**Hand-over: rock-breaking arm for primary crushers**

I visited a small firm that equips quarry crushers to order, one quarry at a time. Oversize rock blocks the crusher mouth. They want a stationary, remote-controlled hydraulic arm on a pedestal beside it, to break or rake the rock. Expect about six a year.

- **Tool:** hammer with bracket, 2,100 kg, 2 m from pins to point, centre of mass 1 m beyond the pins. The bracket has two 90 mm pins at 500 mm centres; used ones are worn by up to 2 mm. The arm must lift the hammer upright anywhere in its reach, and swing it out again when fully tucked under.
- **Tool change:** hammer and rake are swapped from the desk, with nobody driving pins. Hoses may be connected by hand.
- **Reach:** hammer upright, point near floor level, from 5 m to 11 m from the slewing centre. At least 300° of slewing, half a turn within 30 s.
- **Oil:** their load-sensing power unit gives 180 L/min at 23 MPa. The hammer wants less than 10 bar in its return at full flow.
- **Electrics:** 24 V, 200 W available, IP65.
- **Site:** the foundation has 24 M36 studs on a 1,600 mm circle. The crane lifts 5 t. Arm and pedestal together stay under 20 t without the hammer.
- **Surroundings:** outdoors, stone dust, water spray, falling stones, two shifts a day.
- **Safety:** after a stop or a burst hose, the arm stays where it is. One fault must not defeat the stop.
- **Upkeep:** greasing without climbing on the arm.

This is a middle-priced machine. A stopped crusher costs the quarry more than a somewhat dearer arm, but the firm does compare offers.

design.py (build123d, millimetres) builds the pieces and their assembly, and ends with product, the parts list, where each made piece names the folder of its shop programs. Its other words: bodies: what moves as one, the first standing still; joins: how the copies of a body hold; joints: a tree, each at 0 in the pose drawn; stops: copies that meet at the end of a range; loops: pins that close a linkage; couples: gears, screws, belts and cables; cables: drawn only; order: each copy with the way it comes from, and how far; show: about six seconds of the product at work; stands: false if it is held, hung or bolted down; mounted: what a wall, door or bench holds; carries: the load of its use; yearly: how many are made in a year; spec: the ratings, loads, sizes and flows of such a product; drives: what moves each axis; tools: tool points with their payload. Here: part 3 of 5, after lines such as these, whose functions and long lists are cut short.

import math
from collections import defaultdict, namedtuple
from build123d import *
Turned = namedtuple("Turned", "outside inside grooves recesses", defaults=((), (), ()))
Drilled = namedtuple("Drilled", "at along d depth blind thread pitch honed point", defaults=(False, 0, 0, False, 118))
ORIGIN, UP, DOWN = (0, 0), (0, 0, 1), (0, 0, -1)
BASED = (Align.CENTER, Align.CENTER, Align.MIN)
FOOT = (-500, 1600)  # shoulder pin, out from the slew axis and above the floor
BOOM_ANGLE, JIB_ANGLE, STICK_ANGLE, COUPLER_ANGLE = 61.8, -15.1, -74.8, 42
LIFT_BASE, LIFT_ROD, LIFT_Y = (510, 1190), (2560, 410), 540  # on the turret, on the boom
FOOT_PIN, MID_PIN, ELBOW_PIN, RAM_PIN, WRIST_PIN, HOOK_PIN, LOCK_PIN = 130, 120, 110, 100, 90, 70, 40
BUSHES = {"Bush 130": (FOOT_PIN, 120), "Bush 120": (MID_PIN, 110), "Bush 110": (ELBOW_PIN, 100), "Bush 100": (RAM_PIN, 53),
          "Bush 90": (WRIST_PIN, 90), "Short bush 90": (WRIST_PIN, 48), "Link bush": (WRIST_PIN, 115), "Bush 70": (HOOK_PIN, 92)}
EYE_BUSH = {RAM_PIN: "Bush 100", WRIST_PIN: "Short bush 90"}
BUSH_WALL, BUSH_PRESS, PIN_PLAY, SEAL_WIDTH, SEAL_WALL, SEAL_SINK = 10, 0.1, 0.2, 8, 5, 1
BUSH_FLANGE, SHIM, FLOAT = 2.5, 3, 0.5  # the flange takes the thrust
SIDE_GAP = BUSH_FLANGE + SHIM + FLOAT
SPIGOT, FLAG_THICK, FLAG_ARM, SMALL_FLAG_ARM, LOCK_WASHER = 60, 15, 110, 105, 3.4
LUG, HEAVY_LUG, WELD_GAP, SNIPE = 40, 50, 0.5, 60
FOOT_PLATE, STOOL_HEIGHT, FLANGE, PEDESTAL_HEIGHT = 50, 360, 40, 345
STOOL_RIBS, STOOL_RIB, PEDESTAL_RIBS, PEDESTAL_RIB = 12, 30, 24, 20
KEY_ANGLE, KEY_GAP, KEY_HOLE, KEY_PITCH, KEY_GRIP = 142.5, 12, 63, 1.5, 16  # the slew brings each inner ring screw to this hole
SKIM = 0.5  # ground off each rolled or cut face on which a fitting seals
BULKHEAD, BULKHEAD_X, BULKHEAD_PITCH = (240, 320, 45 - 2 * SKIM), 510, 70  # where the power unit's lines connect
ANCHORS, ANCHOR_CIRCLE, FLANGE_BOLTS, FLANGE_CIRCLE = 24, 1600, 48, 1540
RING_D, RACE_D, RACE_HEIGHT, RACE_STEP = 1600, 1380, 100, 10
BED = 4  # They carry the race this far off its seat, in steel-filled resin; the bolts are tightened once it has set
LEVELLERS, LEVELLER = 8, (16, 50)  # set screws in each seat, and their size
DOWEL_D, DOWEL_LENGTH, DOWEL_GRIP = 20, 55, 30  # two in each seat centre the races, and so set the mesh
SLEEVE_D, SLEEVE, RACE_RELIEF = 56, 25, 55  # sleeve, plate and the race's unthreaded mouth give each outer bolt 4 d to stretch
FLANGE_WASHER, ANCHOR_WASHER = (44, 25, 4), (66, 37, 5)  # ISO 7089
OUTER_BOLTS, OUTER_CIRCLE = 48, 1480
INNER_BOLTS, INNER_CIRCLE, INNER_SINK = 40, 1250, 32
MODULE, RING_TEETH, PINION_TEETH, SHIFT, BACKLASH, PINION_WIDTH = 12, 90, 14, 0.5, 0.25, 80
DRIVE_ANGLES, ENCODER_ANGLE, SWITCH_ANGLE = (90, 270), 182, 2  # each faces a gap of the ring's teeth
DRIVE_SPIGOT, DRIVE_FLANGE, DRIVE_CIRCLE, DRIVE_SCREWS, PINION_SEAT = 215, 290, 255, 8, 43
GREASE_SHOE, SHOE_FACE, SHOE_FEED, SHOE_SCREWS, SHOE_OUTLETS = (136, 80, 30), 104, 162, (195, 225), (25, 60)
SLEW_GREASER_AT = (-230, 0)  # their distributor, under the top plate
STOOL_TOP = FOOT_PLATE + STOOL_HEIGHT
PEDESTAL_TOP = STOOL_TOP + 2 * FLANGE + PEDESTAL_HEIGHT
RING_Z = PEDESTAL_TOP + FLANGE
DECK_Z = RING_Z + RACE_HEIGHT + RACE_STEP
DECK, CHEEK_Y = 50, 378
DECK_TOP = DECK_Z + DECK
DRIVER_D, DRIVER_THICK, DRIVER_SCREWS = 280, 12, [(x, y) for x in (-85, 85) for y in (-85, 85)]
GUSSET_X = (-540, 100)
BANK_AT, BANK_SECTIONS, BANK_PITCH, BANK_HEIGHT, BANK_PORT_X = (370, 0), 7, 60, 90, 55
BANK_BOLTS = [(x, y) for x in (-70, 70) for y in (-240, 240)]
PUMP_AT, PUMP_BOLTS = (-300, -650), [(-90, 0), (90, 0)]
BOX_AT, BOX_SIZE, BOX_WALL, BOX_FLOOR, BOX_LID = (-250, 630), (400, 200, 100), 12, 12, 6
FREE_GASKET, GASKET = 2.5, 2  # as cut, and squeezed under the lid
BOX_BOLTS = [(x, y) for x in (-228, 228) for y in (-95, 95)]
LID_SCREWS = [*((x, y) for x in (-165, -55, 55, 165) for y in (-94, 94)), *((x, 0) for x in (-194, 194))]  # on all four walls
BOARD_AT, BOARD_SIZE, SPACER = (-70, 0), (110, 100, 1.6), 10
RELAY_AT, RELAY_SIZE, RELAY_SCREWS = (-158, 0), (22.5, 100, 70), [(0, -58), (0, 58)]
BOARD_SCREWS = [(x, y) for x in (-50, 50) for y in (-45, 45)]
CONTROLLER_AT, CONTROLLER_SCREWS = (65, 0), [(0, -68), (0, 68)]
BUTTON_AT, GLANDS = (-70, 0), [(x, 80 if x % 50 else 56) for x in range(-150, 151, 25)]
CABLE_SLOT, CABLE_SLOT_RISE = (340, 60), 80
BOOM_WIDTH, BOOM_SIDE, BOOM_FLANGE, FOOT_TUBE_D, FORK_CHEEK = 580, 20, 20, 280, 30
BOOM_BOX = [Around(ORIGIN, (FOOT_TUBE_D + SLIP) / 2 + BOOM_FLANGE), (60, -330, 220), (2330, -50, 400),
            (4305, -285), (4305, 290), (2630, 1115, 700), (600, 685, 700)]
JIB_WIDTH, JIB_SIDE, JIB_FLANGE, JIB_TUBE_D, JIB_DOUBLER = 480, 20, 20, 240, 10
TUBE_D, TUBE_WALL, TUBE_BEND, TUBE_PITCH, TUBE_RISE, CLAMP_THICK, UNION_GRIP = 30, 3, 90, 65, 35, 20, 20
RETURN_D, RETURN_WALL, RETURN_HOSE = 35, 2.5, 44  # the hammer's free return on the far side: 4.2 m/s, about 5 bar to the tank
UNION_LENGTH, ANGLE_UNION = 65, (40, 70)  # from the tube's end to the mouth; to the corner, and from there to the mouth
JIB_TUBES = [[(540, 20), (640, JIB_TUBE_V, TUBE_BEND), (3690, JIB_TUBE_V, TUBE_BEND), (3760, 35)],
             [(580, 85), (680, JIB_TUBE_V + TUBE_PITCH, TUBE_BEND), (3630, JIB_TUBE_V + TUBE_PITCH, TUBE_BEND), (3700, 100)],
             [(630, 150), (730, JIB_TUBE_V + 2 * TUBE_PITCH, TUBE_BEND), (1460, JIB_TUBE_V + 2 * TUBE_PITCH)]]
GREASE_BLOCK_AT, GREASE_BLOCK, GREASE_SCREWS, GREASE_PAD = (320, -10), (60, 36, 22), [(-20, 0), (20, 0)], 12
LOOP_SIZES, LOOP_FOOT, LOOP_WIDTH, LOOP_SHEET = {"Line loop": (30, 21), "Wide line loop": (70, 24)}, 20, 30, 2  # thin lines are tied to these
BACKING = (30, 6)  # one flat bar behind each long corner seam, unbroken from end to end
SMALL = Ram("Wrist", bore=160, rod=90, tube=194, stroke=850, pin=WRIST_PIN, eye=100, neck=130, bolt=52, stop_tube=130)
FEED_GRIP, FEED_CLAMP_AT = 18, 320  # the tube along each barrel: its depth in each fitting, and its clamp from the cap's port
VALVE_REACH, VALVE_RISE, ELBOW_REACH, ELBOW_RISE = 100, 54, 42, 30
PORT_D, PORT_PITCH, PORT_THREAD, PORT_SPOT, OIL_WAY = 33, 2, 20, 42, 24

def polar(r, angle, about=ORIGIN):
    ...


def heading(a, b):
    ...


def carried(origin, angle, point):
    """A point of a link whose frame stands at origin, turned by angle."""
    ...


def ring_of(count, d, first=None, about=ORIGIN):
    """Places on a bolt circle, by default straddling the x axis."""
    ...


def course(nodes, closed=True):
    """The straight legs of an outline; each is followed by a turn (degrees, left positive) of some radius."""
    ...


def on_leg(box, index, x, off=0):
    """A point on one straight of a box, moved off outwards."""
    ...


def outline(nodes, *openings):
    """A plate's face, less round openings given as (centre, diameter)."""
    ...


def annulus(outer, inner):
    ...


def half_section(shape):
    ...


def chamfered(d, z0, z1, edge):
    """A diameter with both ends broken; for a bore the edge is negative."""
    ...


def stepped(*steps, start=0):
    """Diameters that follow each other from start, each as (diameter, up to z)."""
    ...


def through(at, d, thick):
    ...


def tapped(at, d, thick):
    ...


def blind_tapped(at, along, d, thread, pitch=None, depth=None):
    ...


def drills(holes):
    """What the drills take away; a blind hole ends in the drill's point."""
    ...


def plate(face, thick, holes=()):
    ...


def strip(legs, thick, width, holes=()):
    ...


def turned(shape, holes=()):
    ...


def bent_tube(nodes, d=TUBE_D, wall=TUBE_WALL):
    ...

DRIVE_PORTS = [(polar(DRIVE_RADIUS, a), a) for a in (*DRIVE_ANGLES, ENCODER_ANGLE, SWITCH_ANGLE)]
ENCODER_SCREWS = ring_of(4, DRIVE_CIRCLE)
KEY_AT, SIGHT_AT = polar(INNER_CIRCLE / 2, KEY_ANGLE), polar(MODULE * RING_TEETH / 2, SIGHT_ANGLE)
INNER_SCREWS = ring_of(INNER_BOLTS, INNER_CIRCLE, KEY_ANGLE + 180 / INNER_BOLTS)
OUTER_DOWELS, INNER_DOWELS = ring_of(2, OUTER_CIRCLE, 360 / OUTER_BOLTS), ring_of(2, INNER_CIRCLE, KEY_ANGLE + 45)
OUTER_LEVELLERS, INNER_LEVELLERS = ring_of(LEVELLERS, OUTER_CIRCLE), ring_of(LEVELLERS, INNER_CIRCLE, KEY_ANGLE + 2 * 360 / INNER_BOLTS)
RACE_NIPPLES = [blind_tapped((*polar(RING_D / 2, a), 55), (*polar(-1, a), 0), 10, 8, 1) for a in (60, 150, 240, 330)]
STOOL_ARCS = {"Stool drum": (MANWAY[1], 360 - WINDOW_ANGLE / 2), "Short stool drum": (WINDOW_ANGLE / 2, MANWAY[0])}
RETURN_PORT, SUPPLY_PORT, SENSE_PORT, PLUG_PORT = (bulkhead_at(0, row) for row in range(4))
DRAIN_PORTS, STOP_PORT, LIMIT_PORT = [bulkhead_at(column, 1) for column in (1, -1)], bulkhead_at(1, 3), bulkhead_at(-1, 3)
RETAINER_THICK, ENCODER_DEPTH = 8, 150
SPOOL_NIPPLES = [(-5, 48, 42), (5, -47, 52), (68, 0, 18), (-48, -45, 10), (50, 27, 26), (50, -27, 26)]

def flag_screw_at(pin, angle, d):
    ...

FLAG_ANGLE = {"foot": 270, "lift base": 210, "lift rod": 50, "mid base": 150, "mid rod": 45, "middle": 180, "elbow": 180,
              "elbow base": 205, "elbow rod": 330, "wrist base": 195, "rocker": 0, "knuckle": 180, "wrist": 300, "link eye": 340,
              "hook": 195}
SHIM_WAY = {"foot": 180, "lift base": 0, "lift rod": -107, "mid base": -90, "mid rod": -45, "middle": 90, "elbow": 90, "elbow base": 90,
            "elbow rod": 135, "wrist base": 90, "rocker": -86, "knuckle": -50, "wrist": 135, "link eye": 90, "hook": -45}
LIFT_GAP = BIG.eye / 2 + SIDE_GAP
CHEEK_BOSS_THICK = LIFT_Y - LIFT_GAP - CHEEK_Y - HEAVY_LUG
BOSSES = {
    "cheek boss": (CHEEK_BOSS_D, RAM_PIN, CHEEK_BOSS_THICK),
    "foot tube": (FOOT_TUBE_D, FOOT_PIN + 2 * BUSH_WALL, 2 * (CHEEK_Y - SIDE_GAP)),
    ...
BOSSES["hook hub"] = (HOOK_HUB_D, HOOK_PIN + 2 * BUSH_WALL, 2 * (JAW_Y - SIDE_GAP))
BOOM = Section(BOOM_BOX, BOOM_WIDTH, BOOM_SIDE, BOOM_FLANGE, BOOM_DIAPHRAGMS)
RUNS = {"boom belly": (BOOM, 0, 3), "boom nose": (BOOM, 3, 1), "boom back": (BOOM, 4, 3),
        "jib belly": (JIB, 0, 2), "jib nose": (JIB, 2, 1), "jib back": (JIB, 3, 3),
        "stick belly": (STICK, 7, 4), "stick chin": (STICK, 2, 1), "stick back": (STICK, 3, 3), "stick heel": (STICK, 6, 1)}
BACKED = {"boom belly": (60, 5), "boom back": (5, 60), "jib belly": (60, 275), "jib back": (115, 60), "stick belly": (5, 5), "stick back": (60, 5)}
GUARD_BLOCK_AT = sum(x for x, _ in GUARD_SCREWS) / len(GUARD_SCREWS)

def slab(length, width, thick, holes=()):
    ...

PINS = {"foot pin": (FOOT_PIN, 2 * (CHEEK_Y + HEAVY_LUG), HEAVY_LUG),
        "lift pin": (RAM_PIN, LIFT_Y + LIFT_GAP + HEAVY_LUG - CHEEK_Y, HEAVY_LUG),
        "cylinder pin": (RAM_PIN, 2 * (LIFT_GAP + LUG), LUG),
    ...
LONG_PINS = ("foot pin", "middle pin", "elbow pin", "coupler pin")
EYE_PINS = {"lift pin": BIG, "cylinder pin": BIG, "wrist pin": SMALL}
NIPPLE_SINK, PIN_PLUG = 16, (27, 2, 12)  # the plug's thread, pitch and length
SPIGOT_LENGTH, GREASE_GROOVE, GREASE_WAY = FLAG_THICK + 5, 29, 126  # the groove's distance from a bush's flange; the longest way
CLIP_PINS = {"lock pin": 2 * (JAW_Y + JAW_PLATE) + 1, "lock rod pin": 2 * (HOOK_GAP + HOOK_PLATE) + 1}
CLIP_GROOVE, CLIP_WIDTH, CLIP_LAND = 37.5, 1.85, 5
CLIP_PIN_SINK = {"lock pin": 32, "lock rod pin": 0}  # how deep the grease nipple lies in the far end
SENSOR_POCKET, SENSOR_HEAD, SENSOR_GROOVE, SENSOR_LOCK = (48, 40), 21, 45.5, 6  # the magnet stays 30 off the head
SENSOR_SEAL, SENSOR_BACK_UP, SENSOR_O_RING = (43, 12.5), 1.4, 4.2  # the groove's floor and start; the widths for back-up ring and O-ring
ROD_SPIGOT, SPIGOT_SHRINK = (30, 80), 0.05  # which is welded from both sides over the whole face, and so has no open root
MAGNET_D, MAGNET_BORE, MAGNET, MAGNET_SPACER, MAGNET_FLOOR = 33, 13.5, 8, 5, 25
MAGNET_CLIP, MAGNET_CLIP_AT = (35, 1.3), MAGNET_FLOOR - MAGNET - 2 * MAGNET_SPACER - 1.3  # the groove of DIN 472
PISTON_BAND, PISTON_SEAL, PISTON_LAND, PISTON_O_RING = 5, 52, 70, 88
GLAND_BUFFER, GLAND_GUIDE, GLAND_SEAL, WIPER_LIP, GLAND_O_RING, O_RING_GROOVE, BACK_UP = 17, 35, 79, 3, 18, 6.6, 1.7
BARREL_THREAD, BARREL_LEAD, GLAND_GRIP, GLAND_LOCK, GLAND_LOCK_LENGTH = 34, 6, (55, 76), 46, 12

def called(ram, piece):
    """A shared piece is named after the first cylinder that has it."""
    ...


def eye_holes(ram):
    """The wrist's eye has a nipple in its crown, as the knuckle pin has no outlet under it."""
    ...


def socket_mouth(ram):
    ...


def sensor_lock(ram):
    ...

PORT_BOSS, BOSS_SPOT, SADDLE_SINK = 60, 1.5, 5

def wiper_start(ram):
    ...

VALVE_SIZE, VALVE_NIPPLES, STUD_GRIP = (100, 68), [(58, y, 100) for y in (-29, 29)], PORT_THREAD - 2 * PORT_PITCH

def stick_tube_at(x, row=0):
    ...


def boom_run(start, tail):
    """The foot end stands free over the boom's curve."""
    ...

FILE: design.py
TUBES = {
    "boom tube": boom_run(620, 150), "long boom tube": boom_run(500, 260),  # staggered, so that a spanner reaches each nut
    "jib hammer tube": JIB_TUBES[0], "jib wrist tube": JIB_TUBES[1], "jib elbow tube": JIB_TUBES[2],
    "stick hammer tube": [(450, 95), (*stick_tube_at(550), TUBE_BEND), stick_tube_at(3335)],
    "stick wrist tube": [(530, 165), (*stick_tube_at(625, 1), TUBE_BEND), stick_tube_at(1195, 1)],
}
# The hammer's return takes the course of its feed, on the far side
RETURNS = {"boom return tube": "boom tube", "jib return tube": "jib hammer tube", "stick return tube": "stick hammer tube"}
TUBES.update({name: TUBES[feed] for name, feed in RETURNS.items()})
# Tubes that end in an angle union, and its turn about the tube: the hammer's ports face outwards, clear of the rockers
ANGLED = {"jib elbow tube": ("Angle union", -90), "stick wrist tube": ("Angle union", -90),
          "stick hammer tube": ("Capped union", 0), "stick return tube": ("Capped return union", 180)}
STAY_LEG = course(TUBES["boom tube"], False)[2]
STAY_CLAMP = polar(-70, STAY_LEG.way, STAY_LEG.end)
STAY_OUTLINE = [on_leg(BOOM_BOX, 4, 4060), on_leg(BOOM_BOX, 4, 4120),
                *(carried(STAY_CLAMP, STAY_LEG.way, p) for p in ((28, -TUBE_RISE), (-28, -TUBE_RISE)))]
CLAMP_CAP = 24
MANIFOLD, BRANCH_D = (100 - 2 * SKIM, 240, 60), 27
MANIFOLD_PORTS = [(side * MANIFOLD[0] / 2, y, MANIFOLD[2] / 2) for side, ys in ((-1, (-45, 45)), (1, (-85, -30, 30, 85))) for y in ys]


def clamp_screws(tubes):
    return [side * ((tubes - 1) * TUBE_PITCH / 2 + 28) for side in (-1, 1)]


def clamp_half(tubes, y0, y1, holes, last=TUBE_D):
    """The tubes lie along z, at y = 0; the halves stand 2 apart, so that the screws squeeze them. The last tube may be the hammer's return."""
    with BuildPart() as half:
        with BuildSketch():
            with Locations((0, (y0 + y1) / 2)):
                Rectangle(2 * clamp_screws(tubes)[1] + 24, y1 - y0)
            with GridLocations(TUBE_PITCH, 0, tubes, 1):
                Circle(TUBE_D / 2, mode=Mode.SUBTRACT)
            with Locations(((tubes - 1) * TUBE_PITCH / 2, 0)):
                Circle(last / 2, mode=Mode.SUBTRACT)
        extrude(amount=CLAMP_THICK)
        add(drills(holes), mode=Mode.SUBTRACT)
    return half.part


def clamp_seat_holes(tubes):
    return [blind_tapped((x, -1, CLAMP_THICK / 2), (0, -1, 0), 8, 18) for x in clamp_screws(tubes)]


def clamp_cap_holes(tubes):
    return [Drilled((x, CLAMP_CAP, CLAMP_THICK / 2), (0, -1, 0), 9, CLAMP_CAP - 1) for x in clamp_screws(tubes)]


def make_boom_tube():
    return bent_tube(TUBES["boom tube"])


def make_long_boom_tube():
    return bent_tube(TUBES["long boom tube"])


def make_jib_hammer_tube():
    return bent_tube(TUBES["jib hammer tube"])


def make_jib_wrist_tube():
    return bent_tube(TUBES["jib wrist tube"])


def make_jib_elbow_tube():
    return bent_tube(TUBES["jib elbow tube"])


def make_stick_hammer_tube():
    return bent_tube(TUBES["stick hammer tube"])


def make_stick_wrist_tube():
    return bent_tube(TUBES["stick wrist tube"])


def make_boom_return_tube():
    return bent_tube(TUBES["boom return tube"], RETURN_D, RETURN_WALL)


def make_jib_return_tube():
    return bent_tube(TUBES["jib return tube"], RETURN_D, RETURN_WALL)


def make_stick_return_tube():
    return bent_tube(TUBES["stick return tube"], RETURN_D, RETURN_WALL)


def make_single_clamp_seat():
    return clamp_half(1, -TUBE_RISE, -1, clamp_seat_holes(1))


def make_twin_clamp_seat():
    return clamp_half(2, -TUBE_RISE, -1, clamp_seat_holes(2))


def make_triple_clamp_seat():
    return clamp_half(3, -TUBE_RISE, -1, clamp_seat_holes(3))


def make_single_clamp_cap():
    return clamp_half(1, 1, CLAMP_CAP, clamp_cap_holes(1))


def make_feed_clamp_cap():
    return make_single_clamp_cap()


def make_twin_clamp_cap():
    return clamp_half(2, 1, CLAMP_CAP, clamp_cap_holes(2))


def make_triple_clamp_cap():
    return clamp_half(3, 1, CLAMP_CAP, clamp_cap_holes(3))


def make_single_return_seat():
    return clamp_half(1, -TUBE_RISE, -1, clamp_seat_holes(1), RETURN_D)


def make_single_return_cap():
    return clamp_half(1, 1, CLAMP_CAP, clamp_cap_holes(1), RETURN_D)


def make_twin_return_seat():
    return clamp_half(2, -TUBE_RISE, -1, clamp_seat_holes(2), RETURN_D)


def make_twin_return_cap():
    return clamp_half(2, 1, CLAMP_CAP, clamp_cap_holes(2), RETURN_D)


def make_triple_return_seat():
    return clamp_half(3, -TUBE_RISE, -1, clamp_seat_holes(3), RETURN_D)


def make_triple_return_cap():
    return clamp_half(3, 1, CLAMP_CAP, clamp_cap_holes(3), RETURN_D)


def make_clamp_pad():
    return slab(2 * clamp_screws(2)[1] + 48, 2 * CLAMP_THICK + 4, JIB_DOUBLER)


def make_tube_stay():
    return plate(outline(STAY_OUTLINE), CLAMP_THICK)


def union_nut():
    with BuildSketch() as face:
        RegularPolygon(25, 6, major_radius=False)
    return face.sketch


def straight_union(d, wall):
    """A 24 degree cutting-ring union, ISO 8434-1 30S or 35L; the tube ends at z = 0."""
    with BuildPart() as union:
        revolve(half_section(Turned(stepped((d + 8, UNION_LENGTH), start=-UNION_GRIP))), Axis.Z)
        extrude(Plane.XY.offset(-UNION_GRIP) * union_nut(), 36)
        revolve(half_section(Turned(stepped((d, 0), (d - 2 * wall, UNION_LENGTH), start=-UNION_GRIP))), Axis.Z, mode=Mode.SUBTRACT)
    return union.part


def angle_union(d, wall, capped):
    """The same joint on a forged elbow, whose mouth looks along x. A cap shuts a hammer line while no tool is fitted."""
    (corner, reach), body, bore = ANGLE_UNION, d + 8, d - 2 * wall
    with BuildPart() as union:
        revolve(half_section(Turned(stepped((body, corner), start=-UNION_GRIP))), Axis.Z)
        extrude(Plane.XY.offset(-UNION_GRIP) * union_nut(), 36)
        with Locations((0, 0, corner)):
            Box(body + 2, body + 2, body + 2)
            Cylinder(body / 2, reach, rotation=(0, 90, 0), align=BASED)
        extrude(Plane(origin=(reach, 0, corner), x_dir=(0, 1, 0), z_dir=(1, 0, 0)) * union_nut(), -30)
        revolve(half_section(Turned(stepped((d, 0), (bore, corner + bore / 2), start=-UNION_GRIP))), Axis.Z, mode=Mode.SUBTRACT)
        with Locations((0, 0, corner)):
            Cylinder(bore / 2 - 0.5, reach - 10 * capped, rotation=(0, 90, 0), align=BASED, mode=Mode.SUBTRACT)
    return union.part


def make_tube_union():
    return straight_union(TUBE_D, TUBE_WALL)


def make_return_union():
    return straight_union(RETURN_D, RETURN_WALL)


def make_angle_union():
    return angle_union(TUBE_D, TUBE_WALL, False)


def make_capped_union():
    return angle_union(TUBE_D, TUBE_WALL, True)


def make_capped_return_union():
    return angle_union(RETURN_D, RETURN_WALL, True)


def loop_run(name):
    """A saddle of bent strip, welded on by its feet."""
    width, height = LOOP_SIZES[name]
    half = [(width / 2, height, LOOP_SHEET), (width / 2, 0, 2 * LOOP_SHEET), (width / 2 + LOOP_FOOT, 0)]
    return course([(-x, *rest) for x, *rest in half[::-1]] + half, False)


def line_loop(name):
    return strip(loop_run(name), LOOP_SHEET, LOOP_WIDTH)


def make_line_loop():
    return line_loop("Line loop")


def make_coupler_line_loop():
    return make_line_loop()


def make_wide_line_loop():
    return line_loop("Wide line loop")


def manifold_holes():
    """Two galleries, one for each side of the pistons."""
    port = lambda at, along, d, depth: blind_tapped(at, along, d, PORT_THREAD, PORT_PITCH, depth)
    return [*(port((0, side * MANIFOLD[1] / 2, MANIFOLD[2] / 2), (0, -side, 0), PORT_D, MANIFOLD[1] / 2 - 16) for side in (-1, 1)),
            *(port(p, (-math.copysign(1, p[0]), 0, 0), BRANCH_D if p[0] > 0 else PORT_D, MANIFOLD[0] / 2 - 3) for p in MANIFOLD_PORTS)]


def make_manifold():
    return slab(*MANIFOLD, manifold_holes())


def hexagon_headed(d, length, flats, head):
    with BuildPart() as bolt:
        with BuildSketch():
            RegularPolygon(flats / 2, 6, major_radius=False)
        extrude(amount=head)
        revolve(half_section(Turned([(flats * 1.2, 0), (flats * 1.2, head - flats * 0.06), (flats, head)])), Axis.Z, mode=Mode.INTERSECT)
        revolve(half_section(Turned([(d - 1.2, -length), (d, 0.6 - length), (d, 0)])), Axis.Z)
    return bolt.part


ADAPTER_LENGTH, PORT_GRIP, SUPPLY_GRIP = 35, 13, 19


def adapter(d, flats, grip):
    with BuildPart() as piece:
        add(hexagon_headed(d, grip, flats, 10))
        Cylinder(d / 2 + 1, ADAPTER_LENGTH, align=BASED)
        Hole(d / 2 - 5)
    return piece.part


def make_hose_adapter():
    return adapter(22, 27, PORT_GRIP)


def make_branch_adapter():
    return adapter(BRANCH_D, 32, STUD_GRIP)


def make_inlet_adapter():
    return adapter(PORT_D, 41, STUD_GRIP)


def make_supply_adapter():
    return adapter(42, 50, SUPPLY_GRIP)


def make_return_adapter():
    return adapter(48, 55, SUPPLY_GRIP)


def make_port_plug():
    return hexagon_headed(PORT_D, STUD_GRIP, 41, 10)


def make_grease_nipple():
    with BuildPart() as nipple:
        add(hexagon_headed(10, 6, 11, 4))
        revolve(half_section(Turned([(6, 4), (4.5, 7), (6.5, 9), (6.5, 10.5), (4, 12)])), Axis.Z)
    return nipple.part


BANK_SLOTS = [(k - (BANK_SECTIONS - 1) / 2) * BANK_PITCH for k in range(BANK_SECTIONS)]
BANK_NIPPLE, BANK_END = BANK_HEIGHT + 30, BANK_BOLTS[-1][1]
DUMP_COIL = (-170, BANK_END, 45)
SLICES = ["hammer", "wrist", "slew", "lift", "middle", "elbow", "lock"]
WIDE_SLICES, WIDE_PORT = ("hammer", "lift", "middle", "elbow"), 42  # retracting, their cylinders return up to 290 L/min
TEE_GRIP, TEE_OUTLETS = 15, [(x, 0, 75) for x in (-28, 28)]


def slice_nipple(function, side):
    return side * BANK_PORT_X, BANK_SLOTS[SLICES.index(function)], BANK_NIPPLE


def make_valve_bank():
    """Load-sensing proportional sections with CAN-driven pilot stages, between an inlet with its dump valve and an end plate."""
    with BuildPart() as bank:
        Box(200, 2 * BANK_END + 60, BANK_HEIGHT - 10, align=BASED)
        with Locations(*[(0, y) for y in BANK_SLOTS]):
            Box(220, BANK_PITCH - 2, BANK_HEIGHT, align=BASED)
            with Locations((-145, 0, 50)):
                Box(70, BANK_PITCH - 10, 70)
            with Locations((125, 0, 45)):
                Cylinder(20, 30, rotation=(0, 90, 0))
        for function in SLICES:  # the hammer's slice is single-acting
            with Locations(*[slice_nipple(function, side)[:2] for side in ((1,) if function == "hammer" else (1, -1))]):
                Cylinder(WIDE_PORT / 2 if function in WIDE_SLICES else 15, BANK_NIPPLE, align=BASED)
        with Locations(DUMP_COIL):
            Cylinder(20, 70, rotation=(0, 90, 0), align=BASED)
        for y, (*_, d) in zip((BANK_END, -BANK_END), SPOOL_NIPPLES):
            with Locations((0, y)):
                Cylinder(d / 2, BANK_NIPPLE, align=BASED)
        add(drills([through(p, 13.5, BANK_HEIGHT) for p in BANK_BOLTS]), mode=Mode.SUBTRACT)
    return bank.part

def make_branch_tee():
    """On a swivel nut, M42 x 2."""
    with BuildPart() as tee:
        extrude(Plane.XY.offset(-TEE_GRIP) * union_nut(), TEE_GRIP + 8)
        with Locations((0, 0, 8)):
            Box(98, 44, 42, align=BASED)
        with Locations(*[(x, y, 50) for x, y, _ in TEE_OUTLETS]):
            Cylinder(17, TEE_OUTLETS[0][2] - 50, align=BASED)
        add(drills([Drilled((0, 0, -TEE_GRIP), UP, WIDE_PORT, TEE_GRIP)]), mode=Mode.SUBTRACT)
    return tee.part


GREASE_PAD_HOLES = [tapped(p, 5, GREASE_PAD) for p in GREASE_SCREWS]


def make_grease_block():
    return slab(*GREASE_BLOCK, [through(p, 5.5, GREASE_BLOCK[2]) for p in GREASE_SCREWS])


def make_slew_grease_block():
    return make_grease_block()


def make_grease_pad():
    return slab(*GREASE_BLOCK[:2], GREASE_PAD, GREASE_PAD_HOLES)


def make_grease_pump():
    with BuildPart() as pump:
        Box(220, 140, 12, align=BASED)
        Box(130, 140, 110, align=BASED)
        with Locations((0, 0, 110)):
            Cylinder(62, 200, align=BASED)
        add(drills([through(p, 13.5, 12) for p in PUMP_BOLTS]), mode=Mode.SUBTRACT)
    return pump.part


# ---------------------------------------------------------------- control box

BOX_CORNER = 24
UNIT_SCREWS = [carried(at, 0, p) for at, screws in ((CONTROLLER_AT, CONTROLLER_SCREWS), (RELAY_AT, RELAY_SCREWS)) for p in screws]
BOX_FLOOR_HOLES = [*(through(p, 13.5, BOX_FLOOR) for p in BOX_BOLTS),
                   *(blind_tapped((*carried(BOARD_AT, 0, p), BOX_FLOOR), DOWN, 3, 7) for p in BOARD_SCREWS),
                   *(blind_tapped((*p, BOX_FLOOR), DOWN, 5, 8.2, depth=9.5) for p in UNIT_SCREWS)]
BOX_WALL_HOLES = [*(blind_tapped((*p, BOX_SIZE[2]), DOWN, 5, 13) for p in LID_SCREWS),
                  *(Drilled((x, -BOX_SIZE[1] / 2, z), (0, 1, 0), 16, BOX_WALL, False, BOX_WALL, 1.5) for x, z in GLANDS)]


def box_face(inner, *openings):
    with BuildSketch() as face:
        RectangleRounded(*BOX_SIZE[:2], BOX_CORNER)
        if inner:
            RectangleRounded(BOX_SIZE[0] - 2 * inner, BOX_SIZE[1] - 2 * inner, BOX_CORNER - inner, mode=Mode.SUBTRACT)
        for centre, d in openings:
            with Locations(centre):
                Circle(d / 2, mode=Mode.SUBTRACT)
    return face.sketch


def make_box_floor():
    return slab(BOX_SIZE[0] + 100, BOX_SIZE[1] + 40, BOX_FLOOR, BOX_FLOOR_HOLES)


def make_box_wall():
    return plate(box_face(BOX_WALL), BOX_SIZE[2], BOX_WALL_HOLES)


def make_box_gasket():
    return plate(box_face(BOX_WALL + 3, *((p, 5.5) for p in LID_SCREWS)), FREE_GASKET)


def make_box_lid():
    return plate(box_face(0, (BUTTON_AT, 22.5), *((p, 5.5) for p in LID_SCREWS)), BOX_LID)


def make_stop_board():
    return slab(*BOARD_SIZE, [through(p, 3.2, BOARD_SIZE[2]) for p in BOARD_SCREWS])


def make_board_spacer():
    return plate(annulus(6, 3.2), SPACER)


def make_controller():
    with BuildPart() as controller:
        Box(110, 156, 5, align=BASED)
        Box(110, 116, 38, align=BASED)
        with Locations((-25, 0, 38), (25, 0, 38)):
            Box(24, 70, 16, align=BASED)
        add(drills([through(p, 5.5, 5) for p in CONTROLLER_SCREWS]), mode=Mode.SUBTRACT)
    return controller.part


def make_safety_relay():
    with BuildPart() as relay:
        Box(RELAY_SIZE[0], RELAY_SIZE[1] + 30, 5, align=BASED)
        Box(*RELAY_SIZE, align=BASED)
        add(drills([through(p, 5.5, 5) for p in RELAY_SCREWS]), mode=Mode.SUBTRACT)
    return relay.part


def make_stop_button():
    """For a 22.5 panel hole, IEC 60947-5-1; its contact block lies under the lid."""
    return turned(Turned([*stepped((21, -20), (22, 0), (30, 10), (18, 18), (40, 28), start=-42), (30, 33)]))


def nut(d, flats, height):
    with BuildPart() as piece:
        with BuildSketch():
            RegularPolygon(flats / 2, 6, major_radius=False)
        extrude(amount=height)
        revolve(half_section(Turned(chamfered(flats * 1.2, 0, height, flats * 0.1), stepped((d, height)))), Axis.Z, mode=Mode.INTERSECT)
    return piece.part


def make_button_nut():
    return nut(22, 27, 6)


def make_cable_gland():
    with BuildPart() as gland:
        add(hexagon_headed(16, 8, 19, 3.5))
        revolve(half_section(Turned([*stepped((15.2, 5.5), (21.2, 19)), (15.2, 25)])), Axis.Z)
        Hole(5)
    return gland.part


# ---------------------------------------------------------------- screws

HEXAGON = {8: (13, 5.3), 10: (16, 6.4), 12: (18, 7.5), 16: (24, 10), 24: (36, 15), 30: (46, 18.7)}
SOCKET = {3: (5.5, 2.5), 5: (8.5, 4), 12: (18, 10), 16: (24, 14), 30: (45, 22)}


def hex_bolt(d, length):
    return hexagon_headed(d, length, *HEXAGON[d])


def cap_screw(d, length):
    head, key = SOCKET[d]
    with BuildPart() as screw:
        revolve(half_section(Turned([(d - 0.7, -length), (d, 0.35 - length), (d, 0), (head, 0), (head, 0.9 * d), (head - 0.2 * d, d)])), Axis.Z)
        with BuildSketch(Plane.XY.offset(d)):
            RegularPolygon(key / 2, 6, major_radius=False)
        extrude(amount=-0.55 * d, mode=Mode.SUBTRACT)
    return screw.part


def set_screw(d, length, point, socket):
    with BuildPart() as screw:
        revolve(half_section(Turned([(point, -length), (d, (d - point) / 2 - length), (d, -0.6), (d - 1.2, 0)])), Axis.Z)
        with BuildSketch():
            RegularPolygon(d / 4, 6, major_radius=False)
        extrude(amount=-socket, mode=Mode.SUBTRACT)
    return screw.part


def make_gland_lock_screw():
    return set_screw(8, GLAND_LOCK_LENGTH, 5.5, 5)


def make_levelling_screw():
    return set_screw(*LEVELLER, 14.8, 19.5)


def make_sensor_screw():
    return make_gland_lock_screw()


def make_anchor_stud():
    """Drawn from the floor up; the rest is cast into the foundation."""
    return turned(Turned([(36, 0), (36, FOOT_PLATE + 47), (30, FOOT_PLATE + 50)]))


def make_anchor_nut():
    return nut(36, 55, 31)


def make_anchor_washer():
    return plate(annulus(*ANCHOR_WASHER[:2]), ANCHOR_WASHER[2])


def make_flange_nut():
    return nut(24, 36, 21.5)


def make_flange_washer():
    return plate(annulus(*FLANGE_WASHER[:2]), FLANGE_WASHER[2])


def make_flange_bolt():
    return hex_bolt(24, 130)


def make_flag_screw():
    return hex_bolt(16, 40)


def make_short_flag_screw():
    return hex_bolt(16, 35)


def make_long_flag_screw():
    return hex_bolt(16, 70)


def make_deck_screw():
    return hex_bolt(12, 30)


def make_cap_screw():
    return hex_bolt(10, 30)


def make_guard_screw():
    return hex_bolt(10, 20)


def make_clamp_screw():
    return hex_bolt(8, 40)


def make_drive_screw():
    return cap_screw(16, 55)


def make_encoder_screw():
    return cap_screw(16, 35)


def make_bank_screw():
    return cap_screw(12, 100)


def make_grease_block_screw():
    return cap_screw(5, 30)


def make_box_screw():
    return cap_screw(5, 16)


def make_controller_screw():
    return cap_screw(5, 12)


def make_board_screw():
    return cap_screw(3, 16)


def make_outer_ring_bolt():
    return hex_bolt(30, 160)


def make_inner_ring_screw():
    return cap_screw(30, 110)


# ---------------------------------------------------------------- putting it together

PLACES, BODIES, NIPPLES = defaultdict(list), defaultdict(list), defaultdict(list)
JOINS, GROUPS, JOINTS, LOOPS, STOPS, CABLES = [], [], [], [], [], []
NEAR, FAR, AHEAD, BEHIND, ABOVE, BELOW = UP, DOWN, (1, 0, 0), (-1, 0, 0), (0, 1, 0), (0, -1, 0)
SIDES, PIN_AXIS, HOME, OVER = (1, -1), [0, -1, 0], Location(), Rot(180, 0, 0)


class Bench:
    """Pieces that are built up together in one frame; it records their places, bodies, joins and order."""

    def __init__(self, name, body, frame=HOME):
        self.name, self.body, self.frame, self.steps = name, body, frame, []

    def point(self, p):
        return [round(v, 3) for v in (self.frame * Pos(*p)).position]

    def way(self, v):
        return [round(c, 6) for c in ((self.frame * Pos(*v)).position - self.frame.position).normalized()]

    def approach(self, way, travel):
        """A direction and a distance, or a list of moves from the place outward."""
        if isinstance(way, list):
            return {"path": [list(Vector(self.way(move)) * Vector(move).length) for move in way]}
        return {"from": self.way(way), "travel": travel}

    def put(self, piece, *places, way=NEAR, travel=300, body=None, along=False, **joins):
        """One step; with along, the copies go in together with those of the step before."""
        names = []
        for place in places:
            PLACES[piece].append(self.frame * place)
            names.append(f"{piece}-{len(PLACES[piece])}")
            for kind, others in joins.items():
                JOINS.extend([names[-1], other, kind] for other in ([others] if isinstance(others, str) else others))
        BODIES[body or self.body] += names
        if along:
            self.steps[-1]["put"] += names
        elif way == "opened":
            self.steps.append({"put": list(names), "in_place": way})
        else:
            self.steps.append({"put": list(names), **(self.approach(way, travel) if self.steps else {})})
        return names[0] if len(names) == 1 else names

    def take(self, other, way=NEAR, travel=500):
        GROUPS.append({"group": other.name, "steps": other.steps})
        self.steps.append({"put": ["@" + other.name], **(other.approach(way, travel) if self.steps else {})})

    def aside(self, name, place=HOME, body=None):
        return Bench(name, body or self.body, self.frame * place)

    def at(self, place=HOME):
        """Another frame for the same run of steps."""
        there = self.aside(self.name, place)
        there.steps = self.steps
        return there


def link_frame(origin, angle):
    return Pos(origin[0], 0, origin[1]) * Rot(90, 0, 0) * Rot(0, 0, angle)


def lying(side, z, thick, at=ORIGIN):
    """A plate on one side of a link, its inner face z from the middle."""
    return Pos(*at, z if side > 0 else -z - thick)


def inward(side, z, at=ORIGIN, angle=0):
    """A frame on one side of a link whose z points to the middle."""
    return Pos(*at, side * z) * Rot(0, 0, angle) * (OVER if side > 0 else HOME)


def facing(origin, x, z):
    return Plane(origin=origin, x_dir=x, z_dir=z).location


def outward(leg, length=1):
    return (*polar(length, leg.way - 90), 0)


def fit_bushes(bench, host, at, name, length, sides=SIDES):
    """Each bush is pressed in to its flange, and its seal to the floor of its recess."""
    d, reach = BUSHES[name]
    for side in sides:
        end = bench.at(inward(side, length / 2, at))
        bush = end.put(name, HOME, way=DOWN, travel=150, press=host)
        end.put(f"Dust seal {d}", Pos(0, 0, SEAL_SINK - BUSH_FLANGE), way=DOWN, travel=20, press=bush)
        if name == "Link bush":
            end.put(f"Dust seal {d}", Pos(0, 0, reach - SEAL_SINK) * OVER, travel=20, press=bush)


def fit_tube(bench, name, at, **joins):
    return bench.put(name.capitalize(), Pos(*at, -BOSSES[name][2] / 2), travel=900, **joins)


def bush_tube(bench, name, host, at):
    _, bore, length = BOSSES[name]
    fit_bushes(bench, host, at, f"Bush {bore - 2 * BUSH_WALL}", length)


def fit_shims(fork, d, joint, place, gap):
    """A pack against each inner face of a fork; the gap runs along z from the place."""
    fork.put(f"Shim {d}", place, place * Pos(0, 0, gap - SHIM), way=(*polar(1, SHIM_WAY[joint]), 0), travel=400)


def fit_pin(fork, name, joint, at, z, side, screw="Flag screw"):
    """The shims are slid in; the pin, with its flag welded on, is pushed home through them, and the flag screwed to the fork."""
    d, length, cheek = PINS[name]
    place = inward(side, z, at, FLAG_ANGLE[joint])
    fit_shims(fork, d, joint, place * Pos(0, 0, cheek), EYE_PINS[name].eye + 2 * SIDE_GAP if name in EYE_PINS else 2 * (z - cheek))
    pin = fork.aside(f"{name} {len(PLACES[name.capitalize()]) + 1}", place)
    shaft = pin.put(name.capitalize(), HOME)
    pin.put("Pin flag" if d >= RAM_PIN else "Small pin flag", Pos(0, 0, -FLAG_THICK), way=DOWN, travel=40, weld=shaft)
    if name != "hook pin":
        pin.put("Grease nipple", Pos(0, 0, -SPIGOT_LENGTH) * OVER, way=DOWN, travel=20)
    if name in LONG_PINS:
        pin.put("Grease nipple", Pos(0, 0, length - NIPPLE_SINK), travel=40)
    elif name == "rocker pin":
        pin.put("Pin plug", Pos(0, 0, length - 0.5), travel=30)
    fork.take(pin, DOWN, length + 50)
    NIPPLES[name].append(pin.at(Pos(0, 0, -SPIGOT_LENGTH - 12) * OVER))
    for piece, rise in (("Lock washer", 0), (screw, LOCK_WASHER)):
        fork.at(place).put(piece, Pos(*flag_screw_at(ORIGIN, 0, d), -FLAG_THICK - rise) * OVER, way=DOWN, travel=70)
    return fork.at(place)


def fit_nipples(bench, holes):
    for hole in holes:
        bench.at(facing(hole.at, UP, hole.along)).put("Grease nipple", OVER, way=DOWN, travel=30)


def on_site(bench):
    """The same frame and body, for what is fitted to the standing machine."""
    there = site.at(bench.frame)
    there.body = bench.body
    return there


def fit_clip_pin(bench, name, at):
    half = CLIP_PINS[name] / 2
    pin = bench.put(name.capitalize(), Pos(*at), travel=2 * half + 60)
    for side in SIDES:
        bench.put("Circlip", lying(side, half + 0.05, 1.75, at), way=(0, 0, side), travel=20, snap=pin)
    sink = CLIP_PIN_SINK[name]
    bench.put("Grease nipple", Pos(*at, sink - half - CLIP_WIDTH - CLIP_LAND) * OVER, way=FAR, travel=sink + 20)


def hinge(name, on, moves, at, span=None):
    JOINTS.append({"name": name, "type": "hinge", "on": on, "moves": moves, "at": [at[0], 0, at[1]], "axis": PIN_AXIS,
                   **({"range": span} if span else {})})


Actuator = namedtuple("Actuator", "barrel rod valve socket sensor drive rooms")


def build_cylinder(name, ram, base, tip, z, clock, on, moves, stop=None):
    """Builds one cylinder on the bench; clock turns its ports about the barrel. Stop: the length and the pieces at which its linkage ends it."""
    barrel = Bench(f"{name} cylinder", f"{name} barrel", link_frame(base, heading(base, tip)) * Pos(0, 0, z))
    axis, length = Rot(0, 90, 0) * Rot(0, 0, clock), math.dist(base, tip)
    out = length - ram.closed
    station = lambda s: axis * Pos(0, 0, s)
    tube = barrel.put(called(ram, "barrel"), station(ram.barrel_start))
    barrel.at(axis).put(called(ram, "port boss"), Pos(0, 0, ram.head_port - PORT_BOSS / 2), way=AHEAD, weld=tube)
    clamp = barrel.at(axis * facing((ram.feed_axis, 0, ram.cap_port + FEED_CLAMP_AT), BELOW, UP))
    clamp.put(called(ram, "feed saddle"), HOME, way=ABOVE, weld=tube)
    cap = barrel.put(called(ram, "cap"), axis, way=BEHIND, weld=tube)
    eye = barrel.put(called(ram, "eye"), Pos(0, 0, -ram.eye / 2), way=BEHIND, weld=cap)
    fit_bushes(barrel, eye, ORIGIN, EYE_BUSH[ram.pin], ram.eye)
    fit_nipples(barrel.at(Pos(0, 0, -ram.eye / 2)), eye_holes(ram)[1:])
    sensor = barrel.aside(f"{name} sensor", station(ram.cap_face - SENSOR_POCKET[1]))
    sensor.put(called(ram, "stroke sensor"), HOME)
    sensor.put("Sensor back-up ring", Pos(0, 0, SENSOR_SEAL[1]), way="opened")
    sensor.put("Sensor O-ring", Pos(0, 0, SENSOR_SEAL[1] + SENSOR_BACK_UP + SENSOR_O_RING / 2), way="opened")
    barrel.take(sensor, UP, ram.closed)
    barrel.at(axis * facing((0, SENSOR_GROOVE / 2 + GLAND_LOCK_LENGTH, sensor_lock(ram)), UP, ABOVE)).put("Sensor screw", HOME, travel=ram.tube / 2)
    socket = barrel.at(axis * facing(socket_mouth(ram), UP, BEHIND))
    socket.put("Sensor socket", HOME, travel=30)

    rod = barrel.aside(f"{name} rod", body=f"{name} rod")
    shaft = rod.put(called(ram, "rod"), station(ram.cap_face + out + ram.rod_seat))
    rod.put("Rod spigot", station(length - ram.neck - ROD_SPIGOT[1]), way=AHEAD, travel=100, press=shaft)
    rod_eye = rod.at(Pos(length, 0, -ram.eye / 2) * Rot(0, 0, 180))
    eye = rod_eye.put(called(ram, "eye"), HOME, way=BEHIND, weld=shaft)
    if ram is SMALL:
        rod.put("Guard block", facing((length + GUARD_BLOCK_AT, ram.eye_r, 0), AHEAD, ABOVE), way=ABOVE, weld=eye)
    fit_bushes(rod, eye, (length, 0), EYE_BUSH[ram.pin], ram.eye)
    fit_nipples(rod_eye, eye_holes(ram)[1:])
    gland = barrel.aside(f"{name} gland", station(ram.gland_face))
    head = gland.put(called(ram, "gland"), HOME)
    for piece, at in (("rod guide", GLAND_GUIDE + 0.2), ("rod seal", GLAND_BUFFER + 0.25), ("rod seal", GLAND_SEAL + 0.25),
                      ("wiper", wiper_start(ram) + 0.1), ("back-up ring", GLAND_O_RING + O_RING_GROOVE),
                      ("gland O-ring", GLAND_O_RING + O_RING_GROOVE / 2)):
        gland.put(called(ram, piece), Pos(0, 0, at), way="opened")
    rod.take(gland, DOWN, ram.rod_length)
    if ram.stop_tube:
        rod.put("Stop tube", station(ram.cap_face + out + ram.piston_length), way=BEHIND, travel=200, press=shaft)
    piston = rod.aside(f"{name} piston", station(ram.cap_face + out))
    crown = piston.put(called(ram, "piston"), HOME)
    for piece, at in (("piston band", PISTON_BAND + 0.2), ("piston seal", PISTON_SEAL + 0.1), ("piston O-ring", PISTON_O_RING + 2.1)):
        piston.put(called(ram, piece), Pos(0, 0, at), way="opened")
    rod.take(piston, DOWN, 100)
    bolt = rod.put(called(ram, "piston bolt"), station(ram.cap_face + out), way=BEHIND, travel=200)
    for piece, rise in (("Magnet spacer", MAGNET_SPACER), ("Sensor magnet", MAGNET_SPACER + MAGNET), ("Magnet spacer", 2 * MAGNET_SPACER + MAGNET)):
        rod.put(piece, station(ram.cap_face + out + MAGNET_FLOOR - rise), way=BEHIND, travel=40)
    rod.put("Magnet clip", station(ram.cap_face + out + MAGNET_CLIP_AT + 0.05), way=BEHIND, travel=20, snap=bolt)
    barrel.take(rod, AHEAD, ram.stroke + ram.stop_tube + 300)
    barrel.at(axis * facing(((ram.bore - 0.1) / 2 + GLAND_LOCK_LENGTH, 0, ram.gland_face + GLAND_LOCK), UP,
                            AHEAD)).put("Gland lock screw", HOME, travel=30)

    valve = barrel.aside(f"{name} valve", axis * facing((ram.port_face, 0, ram.cap_port), UP, AHEAD))
    block = valve.put("Holding valve", HOME)
    feed = valve.put(called(ram, "feed tube"), Pos(VALVE_REACH - FEED_GRIP, 0, VALVE_RISE) * Rot(0, 90, 0), way=AHEAD, travel=40, crimp=block)
    valve.put("Banjo elbow", Pos(ram.head_port - ram.cap_port, 0, VALVE_RISE - ELBOW_RISE) * Rot(0, 0, 180), way=AHEAD, travel=40, crimp=feed)
    barrel.take(valve, UP, 100)
    close_clamp(clamp, "Feed clamp cap", [feed])

    longest, meeting = stop or (ram.closed + ram.stroke, [crown, head])
    hinge(f"{name} swing", on, barrel.body, base)
    JOINTS.append({"name": f"{name} stroke", "type": "slide", "on": barrel.body, "moves": rod.body, "at": barrel.point((ram.gland_face, 0, 0)),
                   "axis": barrel.way(AHEAD), "range": [-out, longest - length]})
    STOPS.extend([{"joint": f"{name} stroke", "at": -out, "between": [crown, cap]},
                  {"joint": f"{name} stroke", "at": longest - length, "between": meeting}])
    LOOPS.append({"between": [rod.body, moves], "at": barrel.point((length, 0, 0)), "axis": PIN_AXIS})
    rooms = [barrel.point((s, ram.bore / 2 - 12, 0)) for s in (ram.head_port, ram.cap_face + out / 2)]
    return Actuator(barrel, rod.aside(rod.name, Pos(length, 0, 0)), valve, socket, sensor, [tube, crown], rooms)


def fit_backing(bench, section, plates, side):
    for run in (run for run in plates if run in BACKED):
        bench.put(f"{run.capitalize()} backing", Pos(0, 0, side * ((section.width - BACKING[0]) / 2 - section.side)), travel=section.width,
                  weld=plates[run])


def open_box(bench, name, section, side_piece):
    """Flanges and diaphragms go on the far side plate. Once the near one has closed the box, each pivot tube is slid through both;
    where flanges end at a tube, they stand a root gap off it, which its seam closes."""
    far = bench.put(side_piece, lying(-1, section.width / 2 - section.side, section.side))
    plates = {run: bench.put(run.capitalize(), HOME, travel=section.width, weld=far) for run in RUNS
              if RUNS[run][0] is section and run != "jib nose"}
    fit_backing(bench, section, plates, -1)
    for k, x in enumerate(section.diaphragms):
        bench.put(f"{name} diaphragm {'ABCDE'[k]}", Pos(x, 0, 0) * Rot(0, 90, 0), travel=section.width,
                  weld=[far, plates[f"{name.lower()} belly"], plates[f"{name.lower()} back"]])
    return far, plates


def fit_eyes(bench, section, index, x, base):
    leg = course(section.box)[index]
    for side in SIDES:
        place = Pos(*on_leg(section.box, index, x)) * Rot(0, 0, leg.way + 180) * lying(side, section.width / 2 - section.side - 25, 25)
        bench.put("Lifting eye", place, way=outward(leg), weld=base)


def fit_lugs(bench, piece, zs, way, base):
    return bench.put(piece, *(lying(side, z, LUG) for z in zs for side in SIDES), way=way, weld=base)


def fit_loops(bench, piece, base, spots):
    """A spot is a point on the plate, the line's way and the plate's normal; each loop's frame has z along the line."""
    loops = [bench.at(facing(at, Vector(up).cross(Vector(along)), along)) for at, along, up in spots]
    for loop in loops:
        loop.put(piece, HOME, way=ABOVE, travel=40, weld=base)
    return loops


def on_flange(box, z, *runs):
    """Spots along a box's straights, each run as (leg, x, x, ...), leading away from the turret."""
    legs = course(box)
    way = lambda leg: (*polar(math.copysign(1, leg.end[0] - leg.start[0]), leg.way), 0)
    return [((*on_leg(box, index, x), z), way(legs[index]), outward(legs[index])) for index, *xs in runs for x in xs]


def on_side(z, *places):
    """Spots on a side plate, each as (x, y, the line's heading)."""
    return [((x, y, z), (*polar(1, way), 0), (0, 0, math.copysign(1, z))) for x, y, way in places]


CLAMPS, CLAMP_NAMES = [], {1: "Single", 2: "Twin", 3: "Triple"}


def fit_clamp_seat(bench, tubes, centre, along, up, base, with_return=False):
    """Centre is on the tubes' axis; the seat is welded now, and its cap follows once the tubes are in."""
    place = facing(centre, Vector(up).cross(Vector(along)), along) * Pos(0, 0, -CLAMP_THICK / 2)
    kind = f"{CLAMP_NAMES[tubes]} {'return' if with_return else 'clamp'}"
    bench.put(f"{kind} seat", place, way=up, travel=60, weld=base)
    CLAMPS.append((bench.at(place), kind))


def tube_ends(bench, name, z):
    legs = course(TUBES[name], False)
    return [bench.at(facing((*p, z), UP, (*polar(1, way), 0))) for p, way in ((legs[0].start, legs[0].way + 180), (legs[-1].end, legs[-1].way))]


def fit_steel_tube(bench, name, z, way):
    line = bench.aside(f"{name} {len(PLACES[name.capitalize()]) + 1}")
    tube = line.put(name.capitalize(), Pos(0, 0, z))
    straight = ("Return union" if name in RETURNS else "Tube union", 0)
    for end, (fitting, turn) in zip(tube_ends(line, name, z), (straight, ANGLED.get(name, straight))):
        end.put(fitting, Rot(0, 0, turn), travel=40, crimp=tube)
    bench.take(line, way, 300)
    return tube


def close_clamp(clamp, cap, tubes):
    clamp.put(cap, HOME, way=ABOVE, travel=60, clamp=tubes)
    clamp.put("Clamp screw", *(facing((x, CLAMP_CAP, CLAMP_THICK / 2), AHEAD, ABOVE) for x in clamp_screws(len(tubes))), way=ABOVE, travel=60)


def close_clamps(held):
    """Caps and screws for the seats welded so far; held gives the tubes of each."""
    for (clamp, kind), names in zip(CLAMPS, held, strict=True):
        close_clamp(clamp, f"{kind} cap", names)
    CLAMPS.clear()


def fit_greaser(bench, block, base):
    bench.put("Grease pad", Pos(0, 0, -GREASE_PAD), weld=base)
    bench.put(block, HOME)
    bench.put("Grease block screw", *(Pos(*p, GREASE_BLOCK[2]) for p in GREASE_SCREWS))


def spaced(count):
    return [Rot(0, 0, 360 * k / count) for k in range(count)]


def fit_round(piece, count, circle, z, rise):
    """One by one: in between the ribs, then along the axis."""
    for p in ring_of(count, circle):
        site.put(piece, Pos(*p, z) * (OVER if rise < 0 else HOME), way=[(0, 0, rise), (*polar(250, heading(ORIGIN, p)), 0)])


site = Bench("site", "base")

# Stool, anchored to the foundation
stool = Bench("stool", "base")
foot_plate = stool.put("Foot plate", HOME)
uprights = []
for name, (start, end) in STOOL_ARCS.items():
    drum = stool.put(name, Pos(0, 0, FOOT_PLATE) * Rot(0, 0, (start + end) / 2 - 180), travel=500, weld=foot_plate)
    turns = [Rot(0, 0, a) for a in range(180 // STOOL_RIBS, 360, 360 // STOOL_RIBS) if start < a < end]
    ribs = stool.put("Stool rib", *(turn * link_frame((0, FOOT_PLATE), 0) * Pos(0, 0, -STOOL_RIB / 2) for turn in turns), travel=500,
                     weld=[foot_plate, drum])
    uprights += [drum, *ribs]
bulkhead = stool.at(facing((BULKHEAD_X, 0, FOOT_PLATE), ABOVE, AHEAD))
bulkhead.put("Bulkhead", HOME, way=ABOVE, travel=400, weld=foot_plate)
stool.put("Flange plate", Pos(0, 0, STOOL_TOP), weld=uprights)
for way, face in ((UP, Pos(0, 0, BULKHEAD[2])), (DOWN, OVER)):
    for piece, ports in (("Return adapter", [RETURN_PORT]), ("Supply adapter", [SUPPLY_PORT]), ("Hose adapter", [SENSE_PORT, *DRAIN_PORTS])):
        bulkhead.put(piece, *(Pos(*p) * face for p in ports), way=way, travel=350)
bulkhead.put("Supply socket", Pos(*PLUG_PORT, BULKHEAD[2]), travel=350)
bulkhead.put("Stop socket", Pos(*STOP_PORT, BULKHEAD[2]), travel=350)
bulkhead.put("Sensor socket", Pos(*LIMIT_PORT, BULKHEAD[2]), travel=350)
anchors = site.put("Anchor stud", *(Pos(*p) for p in ring_of(ANCHORS, ANCHOR_CIRCLE)))
site.take(stool, UP, 200)
fit_round("Anchor washer", ANCHORS, ANCHOR_CIRCLE, FOOT_PLATE, 70)
fit_round("Anchor nut", ANCHORS, ANCHOR_CIRCLE, FOOT_PLATE + ANCHOR_WASHER[2], 70)

# Pedestal; the slew drives, the encoder, the cam switch and the rotary union hang inside it
pedestal = Bench("pedestal", "base")
flange = pedestal.put("Flange plate", Pos(0, 0, STOOL_TOP + 2 * FLANGE) * OVER)
drum = pedestal.put("Pedestal drum", Pos(0, 0, STOOL_TOP + 2 * FLANGE) * Rot(0, 0, KEY_ANGLE), weld=flange)
ribs = pedestal.put("Pedestal rib", *(turn * link_frame((0, STOOL_TOP + 2 * FLANGE), 0) * Pos(0, 0, -PEDESTAL_RIB / 2)
                                      for turn in spaced(PEDESTAL_RIBS)),
                    travel=500, weld=[flange, drum])
top_plate = pedestal.put("Top plate", Pos(0, 0, PEDESTAL_TOP), weld=[drum, *ribs])
slew_greaser = pedestal.at(facing((*SLEW_GREASER_AT, PEDESTAL_TOP - GREASE_PAD), ABOVE, DOWN))
fit_greaser(slew_greaser, "Slew grease block", top_plate)
pedestal.put("Key plug", Pos(*KEY_AT, PEDESTAL_TOP), way=[(0, 0, -30), (*polar(250, KEY_ANGLE), 0)])
pedestal.put("Key plug", Pos(*SIGHT_AT, PEDESTAL_TOP), way=DOWN, travel=450)
pedestal.put("Ring dowel", *(Pos(*p, RING_Z - DOWEL_GRIP) for p in OUTER_DOWELS), travel=60, press=top_plate)
pedestal.put("Levelling screw", *(Pos(*p, RING_Z + BED - LEVELLER[1]) * OVER for p in OUTER_LEVELLERS), way=DOWN, travel=60)
swivel = pedestal.at(Pos(0, 0, PEDESTAL_TOP))
swivel.put("Swivel housing", HOME, way=DOWN, travel=700)
swivel.put("Swivel spool", HOME, body="turret", along=True)
swivel.put("Drive screw", *(Pos(*p, -25) * OVER for p in ENCODER_SCREWS), way=DOWN, travel=650)
SLEW_UNITS, COUPLES = [], []
for k, (at, angle) in enumerate(DRIVE_PORTS, 1):
    unit, body = pedestal.aside(f"slew unit {k}", Pos(*at, PEDESTAL_TOP) * Rot(0, 0, angle)), f"slew pinion {k}"
    if angle not in DRIVE_ANGLES:
        gauge, gear = ("Slew encoder", "Encoder wheel") if angle == ENCODER_ANGLE else ("Slew switch", "Switch wheel")
        unit.put(gauge, HOME)
        wheel = unit.put(gear, HOME, body=body, along=True)
        screws = ("Encoder screw", [Pos(*p, -10) * OVER for p in ENCODER_SCREWS])
    else:
        unit.put("Slew drive", HOME)
        unit.put("Slew shaft", HOME, body=body, along=True)
        wheel = unit.put("Slew pinion", Pos(0, 0, PINION_SEAT), body=body, travel=120)
        unit.put("Pinion retainer", Pos(0, 0, PINION_SEAT + PINION_WIDTH), body=body, travel=30)
        unit.put("Flag screw", Pos(0, 0, PINION_SEAT + PINION_WIDTH + RETAINER_THICK), body=body, travel=60)
        screws = ("Drive screw", [Pos(*p, -25) * OVER for p in ring_of(DRIVE_SCREWS, DRIVE_CIRCLE)])
    pedestal.take(unit, DOWN, 600)
    pedestal.at(unit.frame).put(screws[0], *screws[1], way=DOWN, travel=650)
    SLEW_UNITS.append(unit)
    JOINTS.append({"name": body, "type": "hinge", "on": "base", "moves": body, "at": [*at, RING_Z], "axis": UP})
    COUPLES.append({"follows": body, "drive": "slew", "ratio": RING_TEETH / PINION_TEETH, "between": [wheel, "Ring inner-1"]})
for k, unit in enumerate(SLEW_UNITS[:len(DRIVE_ANGLES)], 1):
    shoe = unit.aside(f"grease shoe {k}", Pos(0, 0, FLANGE))
    shoe.put("Grease shoe", facing((-SHOE_FACE, -GREASE_SHOE[2] / 2, 0), BEHIND, ABOVE))
    shoe.put("Grease nipple", Pos(-SHOE_FEED, 0) * OVER, way=DOWN, travel=20)
    pedestal.take(shoe, UP, 120)
    pedestal.at(shoe.frame).put("Bank screw", *(Pos(-x, 0, GREASE_SHOE[1]) for x in SHOE_SCREWS), travel=120)
site.take(pedestal, UP, 600)
fit_round("Flange bolt", FLANGE_BOLTS, FLANGE_CIRCLE, STOOL_TOP, -140)
fit_round("Flange washer", FLANGE_BOLTS, FLANGE_CIRCLE, STOOL_TOP + 2 * FLANGE, 70)
fit_round("Flange nut", FLANGE_BOLTS, FLANGE_CIRCLE, STOOL_TOP + 2 * FLANGE + FLANGE_WASHER[2], 70)

# Turret, with the ring bolted under its deck
turret = Bench("turret", "turret")
upright = turret.at(link_frame(ORIGIN, 0))
deck = turret.put("Deck", Pos(0, 0, DECK_Z))
for side in SIDES:
    cheek = upright.put("Turret cheek", lying(side, CHEEK_Y, HEAVY_LUG), way=ABOVE, weld=deck)
    upright.put("Cheek boss", lying(side, CHEEK_Y + HEAVY_LUG, CHEEK_BOSS_THICK, LIFT_BASE), way=(0, 0, side), weld=cheek)
    upright.put("Turret gusset", *(facing((x, DECK_TOP, side * (CHEEK_Y + HEAVY_LUG)), (0, 0, side), (-side, 0, 0)) * Pos(0, 0, -BOOM_SIDE / 2)
                                   for x in GUSSET_X),
                way=(0, 0, side), weld=[deck, cheek])
    upright.put("Lift lug", lying(side, LIFT_Y + LIFT_GAP, HEAVY_LUG), way=ABOVE, weld=deck)
for side in SIDES:
    upright.put("Slot grommet", lying(side, CHEEK_Y, HEAVY_LUG, (BOX_AT[0], DECK_TOP + CABLE_SLOT_RISE)), way="opened")
turret.put("Ring dowel", *(Pos(*p, DECK_Z + DOWEL_GRIP - DOWEL_LENGTH) for p in INNER_DOWELS), way=DOWN, travel=60, press=deck)
turret.put("Levelling screw", *(Pos(*p, DECK_Z - BED + LEVELLER[1]) for p in INNER_LEVELLERS), travel=60)
turret.put("Inner ring bed", Pos(0, 0, DECK_Z - BED), way=DOWN, travel=60)
turret.put("Ring inner", Pos(0, 0, RING_Z), way=DOWN)
turret.put("Ring outer", Pos(0, 0, RING_Z), body="base", along=True)
turret.put("Inner ring screw", *(Pos(*p, RING_Z + RACE_STEP + INNER_SINK) * OVER for p in INNER_SCREWS), way=DOWN, travel=160)
turret.put("Valve bank", Pos(*BANK_AT, DECK_TOP), travel=900)
turret.put("Bank screw", *(Pos(*carried(BANK_AT, 0, p), DECK_TOP + BANK_HEIGHT - 10) for p in BANK_BOLTS), travel=150)
tees = [turret.at(Pos(*BANK_AT, DECK_TOP) * Pos(*slice_nipple("lift", side))) for side in SIDES]
for tee in tees:
    tee.put("Branch tee", HOME, travel=60)
turret.put("Grease pump", Pos(*PUMP_AT, DECK_TOP))
turret.put("Deck screw", *(Pos(*carried(PUMP_AT, 0, p), DECK_TOP + 12) for p in PUMP_BOLTS), travel=60)
box = turret.aside("control box", Pos(*BOX_AT, DECK_TOP + BOX_FLOOR))

floor = box.put("Box floor", Pos(0, 0, -BOX_FLOOR))
box.put("Box wall", HOME, weld=floor)
box.put("Cable gland", *(facing((x, -BOX_SIZE[1] / 2, z), AHEAD, BELOW) for x, z in GLANDS), way=BELOW, travel=30)
box.put("Board spacer", *(Pos(*carried(BOARD_AT, 0, p)) for p in BOARD_SCREWS), travel=120)
box.put("Stop board", Pos(*BOARD_AT, SPACER), travel=120)
box.put("Board screw", *(Pos(*carried(BOARD_AT, 0, p), SPACER + BOARD_SIZE[2]) for p in BOARD_SCREWS), travel=120)
box.put("Controller", Pos(*CONTROLLER_AT), travel=120)
box.put("Safety relay", Pos(*RELAY_AT), travel=120)
box.put("Controller screw", *(Pos(*p, 5) for p in UNIT_SCREWS), travel=120)
box.put("Box gasket", Pos(0, 0, BOX_SIZE[2]), travel=20)
lid = box.aside("box lid", Pos(0, 0, BOX_SIZE[2] + GASKET + BOX_LID))
lid.put("Box lid", Pos(0, 0, -BOX_LID))
lid.put("Stop button", Pos(*BUTTON_AT), travel=60)
lid.put("Button nut", Pos(*BUTTON_AT, -BOX_LID - 6), way=DOWN, travel=60)
box.take(lid, UP, 80)
box.put("Box screw", *(Pos(*p, BOX_SIZE[2] + GASKET + BOX_LID) for p in LID_SCREWS), travel=30)
turret.take(box)
turret.put("Deck screw", *(Pos(*carried(BOX_AT, 0, p), DECK_TOP + BOX_FLOOR) for p in BOX_BOLTS), travel=60)
site.put("Outer ring bed", Pos(0, 0, RING_Z))
site.take(turret)
for k, p in enumerate(ring_of(OUTER_BOLTS, OUTER_CIRCLE), 1):
    bolt = site.aside(f"ring bolt {k}", Pos(*p, PEDESTAL_TOP - SLEEVE))
    bolt.put("Outer ring bolt", OVER)
    bolt.put("Bolt sleeve", HOME, travel=170)
    site.take(bolt, [(0, 0, -150), (*polar(250, heading(ORIGIN, p)), 0)])
fit_nipples(site.at(Pos(0, 0, RING_Z)), RACE_NIPPLES)
on_site(turret).put("Swivel driver", Pos(0, 0, DECK_TOP), travel=100)
on_site(turret).put("Deck screw", *(Pos(*p, DECK_TOP + DRIVER_THICK) for p in DRIVER_SCREWS), travel=60)

# Section 1
boom = Bench("boom", "boom", link_frame(FOOT, BOOM_ANGLE))
boom_legs = course(BOOM_BOX)
far, plates = open_box(boom, "Boom", BOOM, "Boom side")
fit_backing(boom, BOOM, plates, 1)
near = boom.put("Boom side", lying(1, BOOM_WIDTH / 2 - BOOM_SIDE, BOOM_SIDE), weld=list(plates.values()))
foot_tube = fit_tube(boom, "foot tube", ORIGIN, weld=[far, near])
fit_tube(boom, "cross tube", LIFT_ROD, weld=[far, near])
hood = boom.at(Pos(*LIFT_ROD) * Rot(0, 0, -BOOM_ANGLE))
cheeks = [boom.put("Fork cheek", lying(side, BOOM_WIDTH / 2, FORK_CHEEK), way=(0, 0, side), weld=wall) for side, wall in zip(SIDES, (near, far))]
